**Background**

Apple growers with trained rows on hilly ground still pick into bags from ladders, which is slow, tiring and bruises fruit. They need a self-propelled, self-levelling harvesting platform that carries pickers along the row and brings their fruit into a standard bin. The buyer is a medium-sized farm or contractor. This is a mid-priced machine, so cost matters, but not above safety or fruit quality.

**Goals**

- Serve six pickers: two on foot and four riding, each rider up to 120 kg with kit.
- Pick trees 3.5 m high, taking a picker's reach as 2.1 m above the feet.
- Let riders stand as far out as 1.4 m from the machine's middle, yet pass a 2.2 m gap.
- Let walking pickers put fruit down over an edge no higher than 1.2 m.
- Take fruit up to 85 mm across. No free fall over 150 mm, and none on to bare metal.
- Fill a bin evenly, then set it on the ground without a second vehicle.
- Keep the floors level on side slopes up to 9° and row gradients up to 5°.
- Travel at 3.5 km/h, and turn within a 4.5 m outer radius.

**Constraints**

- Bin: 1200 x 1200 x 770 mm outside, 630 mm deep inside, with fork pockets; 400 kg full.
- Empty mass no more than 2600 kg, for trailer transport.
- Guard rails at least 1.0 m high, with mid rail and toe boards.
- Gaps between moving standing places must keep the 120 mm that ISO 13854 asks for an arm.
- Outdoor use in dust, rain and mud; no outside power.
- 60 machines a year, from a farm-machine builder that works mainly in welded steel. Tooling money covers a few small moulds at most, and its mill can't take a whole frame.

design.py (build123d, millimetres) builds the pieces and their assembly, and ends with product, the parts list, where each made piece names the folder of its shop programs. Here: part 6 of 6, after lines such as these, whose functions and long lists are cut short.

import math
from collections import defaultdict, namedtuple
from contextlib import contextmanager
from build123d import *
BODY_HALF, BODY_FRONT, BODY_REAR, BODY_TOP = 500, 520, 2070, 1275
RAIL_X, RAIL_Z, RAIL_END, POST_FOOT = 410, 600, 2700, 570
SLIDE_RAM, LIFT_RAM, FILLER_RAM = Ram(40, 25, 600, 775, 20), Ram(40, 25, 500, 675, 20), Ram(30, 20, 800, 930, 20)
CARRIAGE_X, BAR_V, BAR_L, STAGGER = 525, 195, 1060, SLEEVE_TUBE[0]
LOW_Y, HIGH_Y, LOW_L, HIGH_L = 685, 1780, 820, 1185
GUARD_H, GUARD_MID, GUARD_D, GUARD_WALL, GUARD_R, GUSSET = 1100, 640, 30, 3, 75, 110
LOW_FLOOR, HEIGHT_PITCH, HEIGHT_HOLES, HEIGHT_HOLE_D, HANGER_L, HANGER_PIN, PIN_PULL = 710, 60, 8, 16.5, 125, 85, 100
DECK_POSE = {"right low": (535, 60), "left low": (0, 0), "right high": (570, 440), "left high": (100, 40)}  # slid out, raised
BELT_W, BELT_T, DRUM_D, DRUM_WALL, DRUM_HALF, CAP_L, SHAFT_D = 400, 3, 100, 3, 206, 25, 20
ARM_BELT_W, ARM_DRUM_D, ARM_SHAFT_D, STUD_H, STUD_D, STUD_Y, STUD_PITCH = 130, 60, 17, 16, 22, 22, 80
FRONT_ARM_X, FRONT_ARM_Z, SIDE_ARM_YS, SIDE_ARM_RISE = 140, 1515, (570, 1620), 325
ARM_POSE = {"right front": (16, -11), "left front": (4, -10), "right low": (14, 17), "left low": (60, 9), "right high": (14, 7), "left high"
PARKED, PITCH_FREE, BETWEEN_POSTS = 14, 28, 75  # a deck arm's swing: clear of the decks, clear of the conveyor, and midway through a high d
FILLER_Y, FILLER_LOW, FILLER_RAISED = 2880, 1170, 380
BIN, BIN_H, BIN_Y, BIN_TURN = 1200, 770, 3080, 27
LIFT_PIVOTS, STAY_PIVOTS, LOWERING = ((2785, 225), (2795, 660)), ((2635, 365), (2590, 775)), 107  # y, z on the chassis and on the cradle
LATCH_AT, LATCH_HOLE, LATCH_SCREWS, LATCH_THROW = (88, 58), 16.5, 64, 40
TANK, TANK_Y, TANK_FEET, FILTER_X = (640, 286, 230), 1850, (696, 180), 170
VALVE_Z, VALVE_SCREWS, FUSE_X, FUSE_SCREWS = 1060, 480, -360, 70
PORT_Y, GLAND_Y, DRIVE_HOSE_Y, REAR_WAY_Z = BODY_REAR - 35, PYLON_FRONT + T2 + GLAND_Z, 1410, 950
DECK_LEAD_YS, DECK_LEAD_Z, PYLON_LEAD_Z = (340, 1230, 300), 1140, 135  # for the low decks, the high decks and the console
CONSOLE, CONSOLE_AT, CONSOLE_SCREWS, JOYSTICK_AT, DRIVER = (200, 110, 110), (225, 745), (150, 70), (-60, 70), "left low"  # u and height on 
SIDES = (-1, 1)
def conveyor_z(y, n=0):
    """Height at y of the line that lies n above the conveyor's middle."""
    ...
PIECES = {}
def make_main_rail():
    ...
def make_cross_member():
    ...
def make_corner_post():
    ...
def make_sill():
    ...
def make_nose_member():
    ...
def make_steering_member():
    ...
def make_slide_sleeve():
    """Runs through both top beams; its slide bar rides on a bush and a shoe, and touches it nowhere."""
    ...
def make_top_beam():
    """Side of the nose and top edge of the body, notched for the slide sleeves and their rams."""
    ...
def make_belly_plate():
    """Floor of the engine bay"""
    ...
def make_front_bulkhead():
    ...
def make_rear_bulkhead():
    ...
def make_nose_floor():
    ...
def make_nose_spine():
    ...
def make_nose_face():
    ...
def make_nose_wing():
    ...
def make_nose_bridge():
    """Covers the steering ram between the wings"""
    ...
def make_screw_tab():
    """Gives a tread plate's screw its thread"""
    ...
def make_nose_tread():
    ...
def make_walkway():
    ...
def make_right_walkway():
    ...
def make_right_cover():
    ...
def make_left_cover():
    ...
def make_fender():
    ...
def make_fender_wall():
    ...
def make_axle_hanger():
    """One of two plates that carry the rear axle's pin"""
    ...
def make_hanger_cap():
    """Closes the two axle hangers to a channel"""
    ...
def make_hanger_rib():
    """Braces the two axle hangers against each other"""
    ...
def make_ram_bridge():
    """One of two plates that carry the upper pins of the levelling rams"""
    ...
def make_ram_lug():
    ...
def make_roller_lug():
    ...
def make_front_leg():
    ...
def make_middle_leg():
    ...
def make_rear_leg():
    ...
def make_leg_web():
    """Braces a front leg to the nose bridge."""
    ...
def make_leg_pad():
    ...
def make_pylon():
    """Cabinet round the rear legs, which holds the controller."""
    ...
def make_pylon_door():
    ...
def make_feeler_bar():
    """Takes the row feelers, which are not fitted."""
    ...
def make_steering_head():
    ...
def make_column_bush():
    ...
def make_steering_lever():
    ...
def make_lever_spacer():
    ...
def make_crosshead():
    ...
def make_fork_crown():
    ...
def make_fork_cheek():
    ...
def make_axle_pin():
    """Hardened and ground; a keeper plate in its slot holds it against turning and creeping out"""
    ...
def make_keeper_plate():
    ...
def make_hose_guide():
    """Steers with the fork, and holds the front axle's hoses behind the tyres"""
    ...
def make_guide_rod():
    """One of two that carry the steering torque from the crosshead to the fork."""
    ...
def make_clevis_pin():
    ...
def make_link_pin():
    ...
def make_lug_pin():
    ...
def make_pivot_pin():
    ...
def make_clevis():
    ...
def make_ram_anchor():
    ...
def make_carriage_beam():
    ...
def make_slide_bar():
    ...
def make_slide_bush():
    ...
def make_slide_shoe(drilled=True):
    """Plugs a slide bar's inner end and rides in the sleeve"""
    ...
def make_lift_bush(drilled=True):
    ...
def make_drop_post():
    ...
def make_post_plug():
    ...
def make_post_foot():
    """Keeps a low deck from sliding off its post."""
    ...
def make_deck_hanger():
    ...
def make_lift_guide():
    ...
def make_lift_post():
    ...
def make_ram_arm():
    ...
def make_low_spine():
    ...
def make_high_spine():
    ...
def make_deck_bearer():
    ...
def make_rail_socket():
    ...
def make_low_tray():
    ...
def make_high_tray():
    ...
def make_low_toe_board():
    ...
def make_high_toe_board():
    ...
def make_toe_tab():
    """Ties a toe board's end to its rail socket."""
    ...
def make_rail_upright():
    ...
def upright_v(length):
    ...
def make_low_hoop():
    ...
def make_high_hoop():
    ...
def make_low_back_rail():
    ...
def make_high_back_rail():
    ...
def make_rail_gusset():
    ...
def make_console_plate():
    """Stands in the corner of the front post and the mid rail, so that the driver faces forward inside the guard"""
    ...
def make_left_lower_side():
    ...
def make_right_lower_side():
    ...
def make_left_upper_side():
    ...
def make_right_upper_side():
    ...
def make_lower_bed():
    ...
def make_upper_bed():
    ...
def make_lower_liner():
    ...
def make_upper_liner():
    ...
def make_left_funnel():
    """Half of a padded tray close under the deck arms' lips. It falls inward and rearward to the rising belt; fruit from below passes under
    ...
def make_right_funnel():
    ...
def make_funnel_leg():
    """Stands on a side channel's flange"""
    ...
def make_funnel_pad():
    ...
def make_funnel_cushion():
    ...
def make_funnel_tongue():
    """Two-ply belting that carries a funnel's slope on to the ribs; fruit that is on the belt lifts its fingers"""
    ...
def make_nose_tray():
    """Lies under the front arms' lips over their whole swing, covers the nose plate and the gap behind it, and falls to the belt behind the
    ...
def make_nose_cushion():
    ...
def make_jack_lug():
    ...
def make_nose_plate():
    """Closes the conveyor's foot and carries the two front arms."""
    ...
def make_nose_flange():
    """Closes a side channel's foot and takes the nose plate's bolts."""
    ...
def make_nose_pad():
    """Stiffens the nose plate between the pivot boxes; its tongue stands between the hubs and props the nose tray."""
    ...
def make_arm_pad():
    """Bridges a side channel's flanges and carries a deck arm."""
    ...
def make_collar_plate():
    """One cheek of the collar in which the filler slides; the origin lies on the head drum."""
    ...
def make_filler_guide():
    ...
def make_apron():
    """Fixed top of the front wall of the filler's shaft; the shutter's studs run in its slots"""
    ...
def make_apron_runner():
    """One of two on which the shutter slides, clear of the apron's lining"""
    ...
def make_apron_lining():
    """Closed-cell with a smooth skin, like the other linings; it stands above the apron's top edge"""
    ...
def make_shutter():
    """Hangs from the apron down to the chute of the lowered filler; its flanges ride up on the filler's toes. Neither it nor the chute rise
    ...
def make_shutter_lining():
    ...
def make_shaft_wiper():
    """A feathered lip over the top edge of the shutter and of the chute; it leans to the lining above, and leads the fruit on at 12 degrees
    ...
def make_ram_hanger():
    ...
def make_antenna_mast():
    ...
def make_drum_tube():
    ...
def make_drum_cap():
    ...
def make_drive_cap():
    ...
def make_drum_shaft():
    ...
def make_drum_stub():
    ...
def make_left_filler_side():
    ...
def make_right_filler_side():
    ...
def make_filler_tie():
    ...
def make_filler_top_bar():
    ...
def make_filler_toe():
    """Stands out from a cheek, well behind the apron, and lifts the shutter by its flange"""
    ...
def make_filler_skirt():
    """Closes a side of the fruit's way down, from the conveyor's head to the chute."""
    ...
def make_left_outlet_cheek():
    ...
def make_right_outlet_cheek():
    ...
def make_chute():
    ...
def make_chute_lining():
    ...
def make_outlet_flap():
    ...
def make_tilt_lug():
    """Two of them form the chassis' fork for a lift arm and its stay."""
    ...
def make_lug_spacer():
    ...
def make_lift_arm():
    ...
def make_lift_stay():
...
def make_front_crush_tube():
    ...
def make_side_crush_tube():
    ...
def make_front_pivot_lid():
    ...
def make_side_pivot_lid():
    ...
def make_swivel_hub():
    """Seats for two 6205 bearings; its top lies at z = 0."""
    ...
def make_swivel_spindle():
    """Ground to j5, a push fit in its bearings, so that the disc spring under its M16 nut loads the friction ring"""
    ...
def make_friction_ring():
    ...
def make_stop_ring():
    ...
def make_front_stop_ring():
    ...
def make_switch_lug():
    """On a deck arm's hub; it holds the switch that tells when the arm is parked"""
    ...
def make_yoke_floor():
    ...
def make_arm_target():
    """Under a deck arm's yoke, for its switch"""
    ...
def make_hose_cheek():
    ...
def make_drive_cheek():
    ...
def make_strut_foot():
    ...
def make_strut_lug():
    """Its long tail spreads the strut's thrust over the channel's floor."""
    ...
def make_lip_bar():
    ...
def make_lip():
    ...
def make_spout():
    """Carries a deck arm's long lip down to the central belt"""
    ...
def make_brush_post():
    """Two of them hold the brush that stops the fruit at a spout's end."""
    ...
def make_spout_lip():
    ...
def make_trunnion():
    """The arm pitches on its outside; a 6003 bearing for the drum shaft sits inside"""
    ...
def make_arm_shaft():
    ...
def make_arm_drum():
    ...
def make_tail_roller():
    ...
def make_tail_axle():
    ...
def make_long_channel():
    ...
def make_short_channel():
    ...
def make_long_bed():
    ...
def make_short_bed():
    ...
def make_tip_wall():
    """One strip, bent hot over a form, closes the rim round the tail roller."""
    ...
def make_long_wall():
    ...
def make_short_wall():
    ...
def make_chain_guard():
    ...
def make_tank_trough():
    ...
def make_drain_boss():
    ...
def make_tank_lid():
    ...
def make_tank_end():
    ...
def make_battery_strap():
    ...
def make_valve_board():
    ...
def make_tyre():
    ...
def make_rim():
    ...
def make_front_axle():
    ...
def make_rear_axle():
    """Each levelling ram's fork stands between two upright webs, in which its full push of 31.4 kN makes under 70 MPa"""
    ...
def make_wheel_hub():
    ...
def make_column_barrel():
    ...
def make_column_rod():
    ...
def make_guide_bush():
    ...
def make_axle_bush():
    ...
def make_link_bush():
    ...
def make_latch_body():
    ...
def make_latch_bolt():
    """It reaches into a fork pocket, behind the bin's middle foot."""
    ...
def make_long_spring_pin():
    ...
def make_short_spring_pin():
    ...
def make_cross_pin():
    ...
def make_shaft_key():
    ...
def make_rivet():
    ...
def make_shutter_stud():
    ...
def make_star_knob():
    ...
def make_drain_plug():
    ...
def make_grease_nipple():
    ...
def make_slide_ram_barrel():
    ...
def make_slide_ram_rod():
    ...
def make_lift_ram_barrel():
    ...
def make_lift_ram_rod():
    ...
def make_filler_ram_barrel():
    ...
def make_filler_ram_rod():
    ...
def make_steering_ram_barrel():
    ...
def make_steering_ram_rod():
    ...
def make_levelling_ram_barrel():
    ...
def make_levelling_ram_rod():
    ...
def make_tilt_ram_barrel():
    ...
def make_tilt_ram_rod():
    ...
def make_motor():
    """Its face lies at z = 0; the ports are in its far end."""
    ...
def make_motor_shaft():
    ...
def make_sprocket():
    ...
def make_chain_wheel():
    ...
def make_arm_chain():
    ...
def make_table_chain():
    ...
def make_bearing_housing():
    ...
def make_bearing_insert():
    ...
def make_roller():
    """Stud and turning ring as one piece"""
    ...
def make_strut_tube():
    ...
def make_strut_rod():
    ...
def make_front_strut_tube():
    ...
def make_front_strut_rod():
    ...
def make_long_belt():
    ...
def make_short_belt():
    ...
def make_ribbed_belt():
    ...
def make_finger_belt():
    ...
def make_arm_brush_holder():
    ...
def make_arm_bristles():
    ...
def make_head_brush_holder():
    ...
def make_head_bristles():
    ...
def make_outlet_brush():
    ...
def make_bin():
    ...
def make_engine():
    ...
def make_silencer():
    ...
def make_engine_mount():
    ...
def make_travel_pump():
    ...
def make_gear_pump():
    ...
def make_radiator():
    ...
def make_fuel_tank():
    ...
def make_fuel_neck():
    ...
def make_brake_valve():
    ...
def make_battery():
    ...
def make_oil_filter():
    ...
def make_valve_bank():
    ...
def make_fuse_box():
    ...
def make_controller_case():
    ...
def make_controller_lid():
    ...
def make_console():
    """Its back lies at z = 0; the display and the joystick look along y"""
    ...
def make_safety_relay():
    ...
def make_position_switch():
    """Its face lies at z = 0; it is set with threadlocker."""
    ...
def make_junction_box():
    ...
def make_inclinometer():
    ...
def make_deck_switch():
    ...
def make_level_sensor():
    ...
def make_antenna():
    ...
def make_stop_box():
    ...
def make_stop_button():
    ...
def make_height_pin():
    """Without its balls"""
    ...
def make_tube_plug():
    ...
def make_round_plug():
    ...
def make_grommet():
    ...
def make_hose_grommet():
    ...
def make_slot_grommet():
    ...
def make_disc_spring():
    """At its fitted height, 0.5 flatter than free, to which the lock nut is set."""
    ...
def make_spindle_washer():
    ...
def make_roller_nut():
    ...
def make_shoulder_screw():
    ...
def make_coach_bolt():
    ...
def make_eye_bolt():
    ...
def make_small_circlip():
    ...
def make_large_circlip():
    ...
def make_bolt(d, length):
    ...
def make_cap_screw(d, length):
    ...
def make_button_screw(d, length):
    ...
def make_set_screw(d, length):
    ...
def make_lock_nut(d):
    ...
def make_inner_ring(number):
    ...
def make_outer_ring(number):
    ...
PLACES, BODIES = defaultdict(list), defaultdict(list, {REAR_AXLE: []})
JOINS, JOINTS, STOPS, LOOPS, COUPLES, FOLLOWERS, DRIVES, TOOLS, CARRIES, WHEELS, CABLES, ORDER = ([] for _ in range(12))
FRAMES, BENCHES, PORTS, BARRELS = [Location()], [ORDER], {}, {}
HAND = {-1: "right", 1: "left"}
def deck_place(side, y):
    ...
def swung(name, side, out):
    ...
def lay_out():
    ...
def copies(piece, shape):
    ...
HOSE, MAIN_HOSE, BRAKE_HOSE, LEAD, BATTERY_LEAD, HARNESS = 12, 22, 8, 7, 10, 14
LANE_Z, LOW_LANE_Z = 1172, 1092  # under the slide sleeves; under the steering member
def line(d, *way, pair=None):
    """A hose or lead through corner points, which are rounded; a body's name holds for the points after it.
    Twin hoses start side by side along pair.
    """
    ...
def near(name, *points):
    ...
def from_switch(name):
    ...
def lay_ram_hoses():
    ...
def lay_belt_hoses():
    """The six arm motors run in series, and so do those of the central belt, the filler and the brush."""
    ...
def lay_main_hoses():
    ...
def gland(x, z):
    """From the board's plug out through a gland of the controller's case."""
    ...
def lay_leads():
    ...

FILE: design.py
def lay_console_leads():
    """The bus with the stop loops, and the key switch's lead; they hang in a loop for the deck's slide."""
    name, PORTS["deck"] = deck_place(1, LOW_Y - STAGGER)
    floor, bottom = LOW_FLOOR + DECK_POSE[name][1], DECK_LEAD_Z - 450
    bus = [*gland(100, 1410), (112, GLAND_Y, 1320), (112, GLAND_Y, 1105), (112, 1560, 1105)]
    key = [(FUSE_X + 35, BODY_REAR - 55, 1075), (FUSE_X + 35, 1760, 1075), (122, 1700, 1075), (122, 1560, 1105)]
    for s, start in zip(SIDES, (bus, key)):
        x, y, v = 370 + s * 5, DECK_LEAD_YS[2] + s * 3.8, 55 - upright_v(LOW_L) + s * 3.8
        line(LEAD, *start, (x, 1290, 1105), (x, 830, LOW_LANE_Z), (x, 720, LOW_LANE_Z), (x, 620, DECK_LEAD_Z), (x, y, DECK_LEAD_Z), (535, y, DECK_LEAD_Z), (535, y, bottom), f"{name} deck height",
             *near("deck", (56, v, bottom), (56, v, floor + GUARD_MID), (CONSOLE_AT[0] - 70, v, floor + GUARD_MID), (CONSOLE_AT[0] - 70, v, floor + CONSOLE_AT[1] - CONSOLE[1] / 2)))


def lay_park_leads():
    """From each deck arm's switch up the conveyor's side channel to the junction box; the left ones cross under the conveyor."""
    for side in SIDES:
        for level, y, off in zip(("low", "high"), SIDE_ARM_YS, (16, 0)):
            def channel(y, x=232, n=off - 8):
                return side * x, y, conveyor_z(y, n)

            plug, tail = from_switch(f"{HAND[side]} {level} arm parked")
            way = [plug, tail, channel(y - 85, 360), channel(y - 85), channel(1860 - 2 * off)]
            if side < 0:
                line(LEAD, *way, *near("junction", (0, -110, 17 + off), (0, -58, 17 + off)))
            else:
                line(LEAD, *way, *near("junction", (545, -70 - off, 17 + off), (545, -70 - off, -140), (-25, -10 - off, -140), (-25, -10 - off, -48)))


def lay_lines():
    lay_ram_hoses()
    lay_belt_hoses()
    lay_main_hoses()
    lay_leads()
    lay_console_leads()
    lay_park_leads()


if __name__ == "__main__":
    lay_out()
    assembly = Compound(children=[
        *copies("Main rail", make_main_rail()),  # Main rail
        *copies("Cross member", make_cross_member()),  # Cross member
        *copies("Ram bridge", make_ram_bridge()),  # Ram bridge
        *copies("Axle hanger", make_axle_hanger()),  # Axle hanger
        *copies("Hanger rib", make_hanger_rib()),  # Hanger rib
        *copies("Hanger cap", make_hanger_cap()),  # Hanger cap
        *copies("Tilt lug", make_tilt_lug()),  # Tilt lug
        *copies("Lug spacer", make_lug_spacer()),  # Lug spacer
        *copies("Belly plate", make_belly_plate()),  # Belly plate
        *copies("Ram lug", make_ram_lug()),  # Ram lug
        *copies("Corner post", make_corner_post()),  # Corner post
        *copies("Sill", make_sill()),  # Sill
        *copies("Nose member", make_nose_member()),  # Nose member
        *copies("Top beam", make_top_beam()),  # Top beam
        *copies("Front bulkhead", make_front_bulkhead()),  # Front bulkhead
        *copies("Rear bulkhead", make_rear_bulkhead()),  # Rear bulkhead
        *copies("Nose floor", make_nose_floor()),  # Nose floor
        *copies("Nose spine", make_nose_spine()),  # Nose spine
        *copies("Steering head", make_steering_head()),  # Steering head
        *copies("Feeler bar", make_feeler_bar()),  # Feeler bar
        *copies("Nose face", make_nose_face()),  # Nose face
        *copies("Steering member", make_steering_member()),  # Steering member
        *copies("Slide sleeve", make_slide_sleeve()),  # Slide sleeve
        *copies("Ram anchor", make_ram_anchor()),  # Ram anchor
        *copies("Nose wing", make_nose_wing()),  # Nose wing
        *copies("Screw tab", make_screw_tab()),  # Screw tab
        *copies("Nose bridge", make_nose_bridge()),  # Nose bridge
        *copies("Fender wall", make_fender_wall()),  # Fender wall
        *copies("Fender", make_fender()),  # Fender
        *copies("Front leg", make_front_leg()),  # Front leg
        *copies("Leg pad", make_leg_pad()),  # Leg pad
        *copies("Leg web", make_leg_web()),  # Leg web
        *copies("Middle leg", make_middle_leg()),  # Middle leg
        *copies("Rear leg", make_rear_leg()),  # Rear leg
        *copies("Round plug", make_round_plug()),  # Round plug
        *copies("Grommet", make_grommet()),  # Grommet
        *copies("Slot grommet", make_slot_grommet()),  # Slot grommet
        *copies("Hose grommet", make_hose_grommet()),  # Hose grommet
        *copies("Grease nipple", make_grease_nipple()),  # Grease nipple
        *copies("Radiator", make_radiator()),  # Radiator
        *copies("Bolt M8x12", make_bolt(8, 12)),  # Bolt M8x12
        *copies("Brake valve", make_brake_valve()),  # Brake valve
        *copies("Engine mount", make_engine_mount()),  # Engine mount
        *copies("Engine", make_engine()),  # Engine
        *copies("Bolt M10x20", make_bolt(10, 20)),  # Bolt M10x20
        *copies("Travel pump", make_travel_pump()),  # Travel pump
        *copies("Bolt M10x30", make_bolt(10, 30)),  # Bolt M10x30
        *copies("Gear pump", make_gear_pump()),  # Gear pump
        *copies("Silencer", make_silencer()),  # Silencer
        *copies("Bolt M8x20", make_bolt(8, 20)),  # Bolt M8x20
        *copies("Tank trough", make_tank_trough()),  # Tank trough
        *copies("Drain boss", make_drain_boss()),  # Drain boss
        *copies("Tank lid", make_tank_lid()),  # Tank lid
        *copies("Tank end", make_tank_end()),  # Tank end
        *copies("Oil filter", make_oil_filter()),  # Oil filter
        *copies("Drain plug", make_drain_plug()),  # Drain plug
        *copies("Valve bank", make_valve_bank()),  # Valve bank
        *copies("Fuse box", make_fuse_box()),  # Fuse box
        *copies("Button screw M5x16", make_button_screw(5, 16)),  # Button screw M5x16
        *copies("Deck switch", make_deck_switch()),  # Deck switch
        *copies("Fuel tank", make_fuel_tank()),  # Fuel tank
        *copies("Battery", make_battery()),  # Battery
        *copies("Battery strap", make_battery_strap()),  # Battery strap
        *copies("Column bush", make_column_bush()),  # Column bush
        *copies("Column barrel", make_column_barrel()),  # Column barrel
        *copies("Column rod", make_column_rod()),  # Column rod
        *copies("Crosshead", make_crosshead()),  # Crosshead
        *copies("Bolt M12x40", make_bolt(12, 40)),  # Bolt M12x40
        *copies("Short spring pin", make_short_spring_pin()),  # Short spring pin
        *copies("Guide bush", make_guide_bush()),  # Guide bush
        *copies("Fork crown", make_fork_crown()),  # Fork crown
        *copies("Fork cheek", make_fork_cheek()),  # Fork cheek
        *copies("Hose guide", make_hose_guide()),  # Hose guide
        *copies("Guide rod", make_guide_rod()),  # Guide rod
        *copies("Cap screw M16x55", make_cap_screw(16, 55)),  # Cap screw M16x55
        *copies("Steering lever", make_steering_lever()),  # Steering lever
        *copies("Lever spacer", make_lever_spacer()),  # Lever spacer
        *copies("Steering ram barrel", make_steering_ram_barrel()),  # Steering ram barrel
        *copies("Steering ram rod", make_steering_ram_rod()),  # Steering ram rod
        *copies("Cap screw M12x90", make_cap_screw(12, 90)),  # Cap screw M12x90
        *copies("Long spring pin", make_long_spring_pin()),  # Long spring pin
        *copies("Lug pin", make_lug_pin()),  # Lug pin
        *copies("Large circlip", make_large_circlip()),  # Large circlip
        *copies("Front axle", make_front_axle()),  # Front axle
        *copies("Wheel hub", make_wheel_hub()),  # Wheel hub
        *copies("Axle bush", make_axle_bush()),  # Axle bush
        *copies("Axle pin", make_axle_pin()),  # Axle pin
        *copies("Keeper plate", make_keeper_plate()),  # Keeper plate
        *copies("Rim", make_rim()),  # Rim
        *copies("Tyre", make_tyre()),  # Tyre
        *copies("Bolt M16x25", make_bolt(16, 25)),  # Bolt M16x25
        *copies("Rear axle", make_rear_axle()),  # Rear axle
        *copies("Levelling ram barrel", make_levelling_ram_barrel()),  # Levelling ram barrel
        *copies("Levelling ram rod", make_levelling_ram_rod()),  # Levelling ram rod
        *copies("Pivot pin", make_pivot_pin()),  # Pivot pin
        *copies("Slide ram barrel", make_slide_ram_barrel()),  # Slide ram barrel
        *copies("Slide ram rod", make_slide_ram_rod()),  # Slide ram rod
        *copies("Clevis pin", make_clevis_pin()),  # Clevis pin
        *copies("Small circlip", make_small_circlip()),  # Small circlip
        *copies("Carriage beam", make_carriage_beam()),  # Carriage beam
        *copies("Slide bar", make_slide_bar()),  # Slide bar
        *copies("Drop post", make_drop_post()),  # Drop post
        *copies("Post plug", make_post_plug()),  # Post plug
        *copies("Slide bush", make_slide_bush()),  # Slide bush
        *copies("Slide shoe", make_slide_shoe()),  # Slide shoe
        *copies("Cross pin", make_cross_pin()),  # Cross pin
        *copies("Button screw M6x10", make_button_screw(6, 10)),  # Button screw M6x10
        *copies("Lift guide", make_lift_guide()),  # Lift guide
        *copies("Ram arm", make_ram_arm()),  # Ram arm
        *copies("Clevis", make_clevis()),  # Clevis
        *copies("Lift bush", make_lift_bush()),  # Lift bush
        *copies("Button screw M6x8", make_button_screw(6, 8)),  # Button screw M6x8
        *copies("Right walkway", make_right_walkway()),  # Right walkway
        *copies("Button screw M6x12", make_button_screw(6, 12)),  # Button screw M6x12
        *copies("Nose tread", make_nose_tread()),  # Nose tread
        *copies("Right cover", make_right_cover()),  # Right cover
        *copies("Walkway", make_walkway()),  # Walkway
        *copies("Left cover", make_left_cover()),  # Left cover
        *copies("Fuel neck", make_fuel_neck()),  # Fuel neck
        *copies("Stop box", make_stop_box()),  # Stop box
        *copies("Stop button", make_stop_button()),  # Stop button
        *copies("Cap screw M4x10", make_cap_screw(4, 10)),  # Cap screw M4x10
        *copies("Pylon", make_pylon()),  # Pylon
        *copies("Controller case", make_controller_case()),  # Controller case
        *copies("Valve board", make_valve_board()),  # Valve board
        *copies("Cap screw M3x8", make_cap_screw(3, 8)),  # Cap screw M3x8
        *copies("Controller lid", make_controller_lid()),  # Controller lid
        *copies("Cap screw M4x12", make_cap_screw(4, 12)),  # Cap screw M4x12
        *copies("Console", make_console()),  # Console
        *copies("Safety relay", make_safety_relay()),  # Safety relay
        *copies("Inclinometer", make_inclinometer()),  # Inclinometer
        *copies("Button screw M5x12", make_button_screw(5, 12)),  # Button screw M5x12
        *copies("Pylon door", make_pylon_door()),  # Pylon door
        *copies("Button screw M5x8", make_button_screw(5, 8)),  # Button screw M5x8
        *copies("Tilt ram barrel", make_tilt_ram_barrel()),  # Tilt ram barrel
        *copies("Tilt ram rod", make_tilt_ram_rod()),  # Tilt ram rod
        *copies("Lift tie", make_lift_tie()),  # Lift tie
        *copies("Lift lever", make_lift_lever()),  # Lift lever
        *copies("Lift arm", make_lift_arm()),  # Lift arm
        *copies("Link bush", make_link_bush()),  # Link bush
        *copies("Link pin", make_link_pin()),  # Link pin
        *copies("Lift stay", make_lift_stay()),  # Lift stay
        *copies("Position switch", make_position_switch()),  # Position switch
        *copies("Cradle bearer", make_cradle_bearer()),  # Cradle bearer
        *copies("Tilt beam", make_tilt_beam()),  # Tilt beam
        *copies("Cradle horn", make_cradle_horn()),  # Cradle horn
        *copies("Table deck", make_table_deck()),  # Table deck
        *copies("Swivel hub", make_swivel_hub()),  # Swivel hub
        *copies("Roller lug", make_roller_lug()),  # Roller lug
        *copies("Roller", make_roller()),  # Roller
        *copies("Roller nut", make_roller_nut()),  # Roller nut
        *copies("Outer ring 6205", make_outer_ring("6205")),  # Outer ring 6205
        *copies("Inner ring 6205", make_inner_ring("6205")),  # Inner ring 6205
        *copies("Motor", make_motor()),  # Motor
        *copies("Motor shaft", make_motor_shaft()),  # Motor shaft
        *copies("Coach bolt", make_coach_bolt()),  # Coach bolt
        *copies("Button screw M6x16", make_button_screw(6, 16)),  # Button screw M6x16
        *copies("Sprocket", make_sprocket()),  # Sprocket
        *copies("Set screw M6x6", make_set_screw(6, 6)),  # Set screw M6x6
        *copies("Turntable", make_turntable()),  # Turntable
        *copies("Swivel spindle", make_swivel_spindle()),  # Swivel spindle
        *copies("Switch target", make_switch_target()),  # Switch target
        *copies("Chain wheel", make_chain_wheel()),  # Chain wheel
        *copies("Bolt M8x30", make_bolt(8, 30)),  # Bolt M8x30
        *copies("Spindle washer", make_spindle_washer()),  # Spindle washer
        *copies("Lock nut M16", make_lock_nut(16)),  # Lock nut M16
        *copies("Table chain", make_table_chain()),  # Table chain
        *copies("Bin", make_bin()),  # Bin
        *copies("Latch body", make_latch_body()),  # Latch body
        *copies("Latch bolt", make_latch_bolt()),  # Latch bolt
        *copies("Right lower side", make_right_lower_side()),  # Right lower side
        *copies("Right upper side", make_right_upper_side()),  # Right upper side
        *copies("Lower bed", make_lower_bed()),  # Lower bed
        *copies("Upper bed", make_upper_bed()),  # Upper bed
        *copies("Left lower side", make_left_lower_side()),  # Left lower side
        *copies("Left upper side", make_left_upper_side()),  # Left upper side
        *copies("Jack lug", make_jack_lug()),  # Jack lug
        *copies("Nose flange", make_nose_flange()),  # Nose flange
        *copies("Nose plate", make_nose_plate()),  # Nose plate
        *copies("Nose pad", make_nose_pad()),  # Nose pad
        *copies("Apron", make_apron()),  # Apron
        *copies("Apron runner", make_apron_runner()),  # Apron runner
        *copies("Apron lining", make_apron_lining()),  # Apron lining
        *copies("Arm pad", make_arm_pad()),  # Arm pad
        *copies("Right funnel", make_right_funnel()),  # Right funnel
        *copies("Funnel pad", make_funnel_pad()),  # Funnel pad
        *copies("Funnel cushion", make_funnel_cushion()),  # Funnel cushion
        *copies("Funnel leg", make_funnel_leg()),  # Funnel leg
        *copies("Funnel tongue", make_funnel_tongue()),  # Funnel tongue
        *copies("Nose tray", make_nose_tray()),  # Nose tray
        *copies("Nose cushion", make_nose_cushion()),  # Nose cushion
        *copies("Collar plate", make_collar_plate()),  # Collar plate
        *copies("Ram hanger", make_ram_hanger()),  # Ram hanger
        *copies("Left funnel", make_left_funnel()),  # Left funnel
        *copies("Junction box", make_junction_box()),  # Junction box
        *copies("Bearing housing", make_bearing_housing()),  # Bearing housing
        *copies("Bearing insert", make_bearing_insert()),  # Bearing insert
        *copies("Lock nut M10", make_lock_nut(10)),  # Lock nut M10
        *copies("Drum tube", make_drum_tube()),  # Drum tube
        *copies("Drum cap", make_drum_cap()),  # Drum cap
        *copies("Drum shaft", make_drum_shaft()),  # Drum shaft
        *copies("Set screw M8x16", make_set_screw(8, 16)),  # Set screw M8x16
        *copies("Bolt M6x20", make_bolt(6, 20)),  # Bolt M6x20
        *copies("Drive cap", make_drive_cap()),  # Drive cap

        *copies("Drum stub", make_drum_stub()),  # Drum stub
        *copies("Lock nut M6", make_lock_nut(6)),  # Lock nut M6
        *copies("Ribbed belt", make_ribbed_belt()),  # Ribbed belt
        *copies("Bolt M8x60", make_bolt(8, 60)),  # Bolt M8x60
        *copies("Lower liner", make_lower_liner()),  # Lower liner
        *copies("Upper liner", make_upper_liner()),  # Upper liner
        *copies("Head brush holder", make_head_brush_holder()),  # Head brush holder
        *copies("Head bristles", make_head_bristles()),  # Head bristles
        *copies("Filler guide", make_filler_guide()),  # Filler guide
        *copies("Button screw M6x25", make_button_screw(6, 25)),  # Button screw M6x25
        *copies("Antenna mast", make_antenna_mast()),  # Antenna mast
        *copies("Cap screw M6x35", make_cap_screw(6, 35)),  # Cap screw M6x35
        *copies("Antenna", make_antenna()),  # Antenna
        *copies("Cap screw M6x40", make_cap_screw(6, 40)),  # Cap screw M6x40
        *copies("Right filler side", make_right_filler_side()),  # Right filler side
        *copies("Filler tie", make_filler_tie()),  # Filler tie
        *copies("Left filler side", make_left_filler_side()),  # Left filler side
        *copies("Filler top bar", make_filler_top_bar()),  # Filler top bar
        *copies("Right outlet cheek", make_right_outlet_cheek()),  # Right outlet cheek
        *copies("Filler skirt", make_filler_skirt()),  # Filler skirt
        *copies("Left outlet cheek", make_left_outlet_cheek()),  # Left outlet cheek
        *copies("Chute", make_chute()),  # Chute
        *copies("Filler toe", make_filler_toe()),  # Filler toe
        *copies("Chute lining", make_chute_lining()),  # Chute lining
        *copies("Shaft wiper", make_shaft_wiper()),  # Shaft wiper
        *copies("Finger belt", make_finger_belt()),  # Finger belt
        *copies("Bolt M8x50", make_bolt(8, 50)),  # Bolt M8x50
        *copies("Outlet flap", make_outlet_flap()),  # Outlet flap
        *copies("Level sensor", make_level_sensor()),  # Level sensor
        *copies("Outlet brush", make_outlet_brush()),  # Outlet brush
        *copies("Shutter", make_shutter()),  # Shutter
        *copies("Shutter lining", make_shutter_lining()),  # Shutter lining
        *copies("Shutter stud", make_shutter_stud()),  # Shutter stud
        *copies("Filler ram barrel", make_filler_ram_barrel()),  # Filler ram barrel
        *copies("Filler ram rod", make_filler_ram_rod()),  # Filler ram rod
        *copies("Low spine", make_low_spine()),  # Low spine
        *copies("Deck bearer", make_deck_bearer()),  # Deck bearer
        *copies("Rail socket", make_rail_socket()),  # Rail socket
        *copies("Toe tab", make_toe_tab()),  # Toe tab
        *copies("Low toe board", make_low_toe_board()),  # Low toe board
        *copies("Deck hanger", make_deck_hanger()),  # Deck hanger
        *copies("Height pin", make_height_pin()),  # Height pin
        *copies("Post foot", make_post_foot()),  # Post foot
        *copies("Low tray", make_low_tray()),  # Low tray
        *copies("Rail upright", make_rail_upright()),  # Rail upright
        *copies("Low back rail", make_low_back_rail()),  # Low back rail
        *copies("Low hoop", make_low_hoop()),  # Low hoop
        *copies("Rail gusset", make_rail_gusset()),  # Rail gusset
        *copies("Console plate", make_console_plate()),  # Console plate
        *copies("Tube plug", make_tube_plug()),  # Tube plug
        *copies("Eye bolt", make_eye_bolt()),  # Eye bolt
        *copies("Lock nut M8", make_lock_nut(8)),  # Lock nut M8
        *copies("High spine", make_high_spine()),  # High spine
        *copies("High toe board", make_high_toe_board()),  # High toe board
        *copies("Lift post", make_lift_post()),  # Lift post
        *copies("Lift ram barrel", make_lift_ram_barrel()),  # Lift ram barrel
        *copies("Lift ram rod", make_lift_ram_rod()),  # Lift ram rod
        *copies("High tray", make_high_tray()),  # High tray
        *copies("High back rail", make_high_back_rail()),  # High back rail
        *copies("High hoop", make_high_hoop()),  # High hoop
        *copies("Side pivot lid", make_side_pivot_lid()),  # Side pivot lid
        *copies("Stop ring", make_stop_ring()),  # Stop ring
        *copies("Side pivot box", make_side_pivot_box()),  # Side pivot box
        *copies("Switch lug", make_switch_lug()),  # Switch lug
        *copies("Friction ring", make_friction_ring()),  # Friction ring
        *copies("Yoke floor", make_yoke_floor()),  # Yoke floor
        *copies("Strut foot", make_strut_foot()),  # Strut foot
        *copies("Hose cheek", make_hose_cheek()),  # Hose cheek
        *copies("Lip bar", make_lip_bar()),  # Lip bar
        *copies("Drive cheek", make_drive_cheek()),  # Drive cheek
        *copies("Spout", make_spout()),  # Spout
        *copies("Arm target", make_arm_target()),  # Arm target
        *copies("Brush post", make_brush_post()),  # Brush post
        *copies("Cap screw M10x12", make_cap_screw(10, 12)),  # Cap screw M10x12
        *copies("Short channel", make_short_channel()),  # Short channel
        *copies("Short bed", make_short_bed()),  # Short bed
        *copies("Strut lug", make_strut_lug()),  # Strut lug
        *copies("Tail roller", make_tail_roller()),  # Tail roller
        *copies("Tail axle", make_tail_axle()),  # Tail axle
        *copies("Arm drum", make_arm_drum()),  # Arm drum
        *copies("Arm shaft", make_arm_shaft()),  # Arm shaft
        *copies("Trunnion", make_trunnion()),  # Trunnion
        *copies("Outer ring 6003", make_outer_ring("6003")),  # Outer ring 6003
        *copies("Inner ring 6003", make_inner_ring("6003")),  # Inner ring 6003
        *copies("Button screw M4x8", make_button_screw(4, 8)),  # Button screw M4x8
        *copies("Shaft key", make_shaft_key()),  # Shaft key
        *copies("Arm chain", make_arm_chain()),  # Arm chain
        *copies("Chain guard", make_chain_guard()),  # Chain guard
        *copies("Button screw M4x6", make_button_screw(4, 6)),  # Button screw M4x6
        *copies("Short belt", make_short_belt()),  # Short belt
        *copies("Tip wall", make_tip_wall()),  # Tip wall
        *copies("Bolt M6x55", make_bolt(6, 55)),  # Bolt M6x55
        *copies("Short wall", make_short_wall()),  # Short wall
        *copies("Rivet", make_rivet()),  # Rivet
        *copies("Strut tube", make_strut_tube()),  # Strut tube
        *copies("Strut rod", make_strut_rod()),  # Strut rod
        *copies("Shoulder screw", make_shoulder_screw()),  # Shoulder screw
        *copies("Spout lip", make_spout_lip()),  # Spout lip
        *copies("Arm brush holder", make_arm_brush_holder()),  # Arm brush holder
        *copies("Arm bristles", make_arm_bristles()),  # Arm bristles
        *copies("Disc spring", make_disc_spring()),  # Disc spring
        *copies("Side crush tube", make_side_crush_tube()),  # Side crush tube
        *copies("Bolt M10x90", make_bolt(10, 90)),  # Bolt M10x90
        *copies("Front pivot lid", make_front_pivot_lid()),  # Front pivot lid
        *copies("Front stop ring", make_front_stop_ring()),  # Front stop ring
        *copies("Front pivot box", make_front_pivot_box()),  # Front pivot box
        *copies("Knob boss", make_knob_boss()),  # Knob boss
        *copies("Long channel", make_long_channel()),  # Long channel
        *copies("Long bed", make_long_bed()),  # Long bed
        *copies("Long belt", make_long_belt()),  # Long belt
        *copies("Long wall", make_long_wall()),  # Long wall
        *copies("Front strut tube", make_front_strut_tube()),  # Front strut tube
        *copies("Front strut rod", make_front_strut_rod()),  # Front strut rod
        *copies("Lip", make_lip()),  # Lip
        *copies("Front crush tube", make_front_crush_tube()),  # Front crush tube
        *copies("Bolt M10x110", make_bolt(10, 110)),  # Bolt M10x110
        *copies("Star knob", make_star_knob()),  # Star knob
    ])

    def belts(turns):
        """Every belt after so many turns of the arms' drums; all run at the same speed."""
        wide = 360 * turns * ARM_DRUM_D / DRUM_D
        return {f"{name} arm belt": 360 * turns for name in ARM_POSE} | {"central belt": -wide, "filler belt": wide, "outlet brush": wide}

    product = {
        "name": "Self-levelling fruit harvesting platform",
        "yearly": 60,
        "pieces": {name: PIECES[name] for name in PLACES},
        "bodies": BODIES,
        "joins": JOINS,
        "joints": JOINTS,
        "stops": STOPS,
        "loops": LOOPS,
        "couples": COUPLES,
        "followers": FOLLOWERS,
        "drives": DRIVES,
        "tools": TOOLS,
        "carries": CARRIES,
        "rolls": {"along": [0, -1, 0], "wheels": WHEELS},
        # Oil, travel: piston pump, 54 l/min at 210 bar; twin main hoses to each axle's motor. The brake valve leads the charge pressure to both
        #   spring brakes only while its coil is fed, which is while the joystick is off neutral; otherwise it drains them and they close.
        #   The oil from the pump's case returns through the cooler and a filter.
        # Oil, work: gear pump, 22 l/min at 160 bar, to the valve bank. Twin hoses run from one section each to the steering ram, the column,
        #   the two levelling rams, four slide rams, two lift rams, the filler rams, the tilt ram and the turntable motor; one section feeds the
        #   six arm motors in series, and one those of the central belt, the filler belt and the brush. Port reliefs keep decks and
        #   filler to 80 bar, and the steering ram to 80 bar behind its piston and 125 bar on its rod side. Each motor has its own 100 bar relief.
        # 12 V, 40 A: alternator and battery, through the isolator and the 150 A fuse, to the starter (its relay is worked by the console's
        #   key switch) and, through a 15 A fuse, to the valve board, whose return runs to the battery.
        # 12 V switched, 12.2 A at the alternator's 14.4 V: the safety relay's two 20 A contacts in series. They feed 26 valve coils (harness), the
        #   travel pump's two coils, the brake valve and the engine's fuel solenoid, 13 ohms apiece, each on a low-side MOSFET with a diode, eleven at a time at most.
        # 5 V, 0.3 A: the board's regulator, for its processor, CAN transceiver and inputs.
        # The driver stands on the left low deck, at the console. Each deck arm has an inductive switch, read by the junction box's CAN module:
        #   a deck lifts, sinks or slides in only while the arms beside it are parked. It may always slide out: that draws its hoops away from the
        #   arms' tips, and a post that meets an arm's side turns it on its friction ring with under 100 N. With an arm out, the picker trims
        #   his deck by 10 mm a press, with one hand on the toggle and one on the enabling button.
        # CAN, with a TVS array at each plug: console, junction box, inclinometer and satellite receiver. Inputs: steering stroke, wheel speed, fruit level, the switch boxes of the four decks
        #   and the bin, the safety relay's state, and three inductive switches. The bin is lowered only with the filler up and the table square;
        #   the table turns, the filler sinks and the belts run only with the cradle up.
        # Stop: the buttons on the nose, the console, the four decks and at the bin each open two separate loops to the safety relay. Either loop
        #   drops all coils, so the engine stops, the pump centres, the brakes close and the holding valves keep the decks; the processor turns
        #   its drivers off as well. A welded contact or a bridged loop prevents the reset.
        "cables": CABLES,  # hoses too, without their end fittings; a lead holds all the cores of its unit
        "order": ORDER,
        "show": [
            {"move": {"roll": 300, "steering": 30, "left low deck slide": 600, "right high deck lift": -400, "left high arm swivel": -30, "left low arm swivel": -25,
                      "right front arm pitch": 45, "left front arm pitch": 45, "filler lift": -FILLER_RAISED}, "seconds": 1.2},
            {"move": {"roll": 600, "steering": 0, "left high deck slide": 500, "right low deck slide": -300, "right high arm swivel": 20, "right front arm swivel": -18, "left front arm swivel": 30,
                      "right front arm pitch": 5, "left front arm pitch": 5}, "seconds": 1.2},
            {"move": {"roll": 750, "rear levelling": 4, "front axle swing": -4, "nose levelling": -20, **belts(0.6), "bin rotation": 100}, "seconds": 1},
            {"move": {"roll": 1000, "rear levelling": 0, "front axle swing": 0, "nose levelling": 0, **belts(2), "bin rotation": 360 - BIN_TURN, "filler lift": FILLER_RAM.stroke - FILLER_RAISED,
                      "right high arm swivel": 0, **swung("left high", 1, PARKED), "left low arm pitch": 40}, "seconds": 1.8},
            {"move": {"bin lowering": LOWERING, **swung("left low", 1, PARKED), "right high deck lift": 0, "right high deck slide": -250}, "seconds": 1.2},
            {"move": {"right bin latch": LATCH_THROW, "left bin latch": LATCH_THROW, "left high deck lift": 300}, "seconds": 0.7},
        ],
        "spec": {
            "grams": 2330000,
            "volts": 12,
            "flows": [{"of": "oil", "bar": 0.3, "in": [FILTER_X, TANK_Y, RAIL_Z + 40], "out": [-FILTER_X, TANK_Y, RAIL_Z + 40], "bore": 20}],  # through the tank
        },
    }
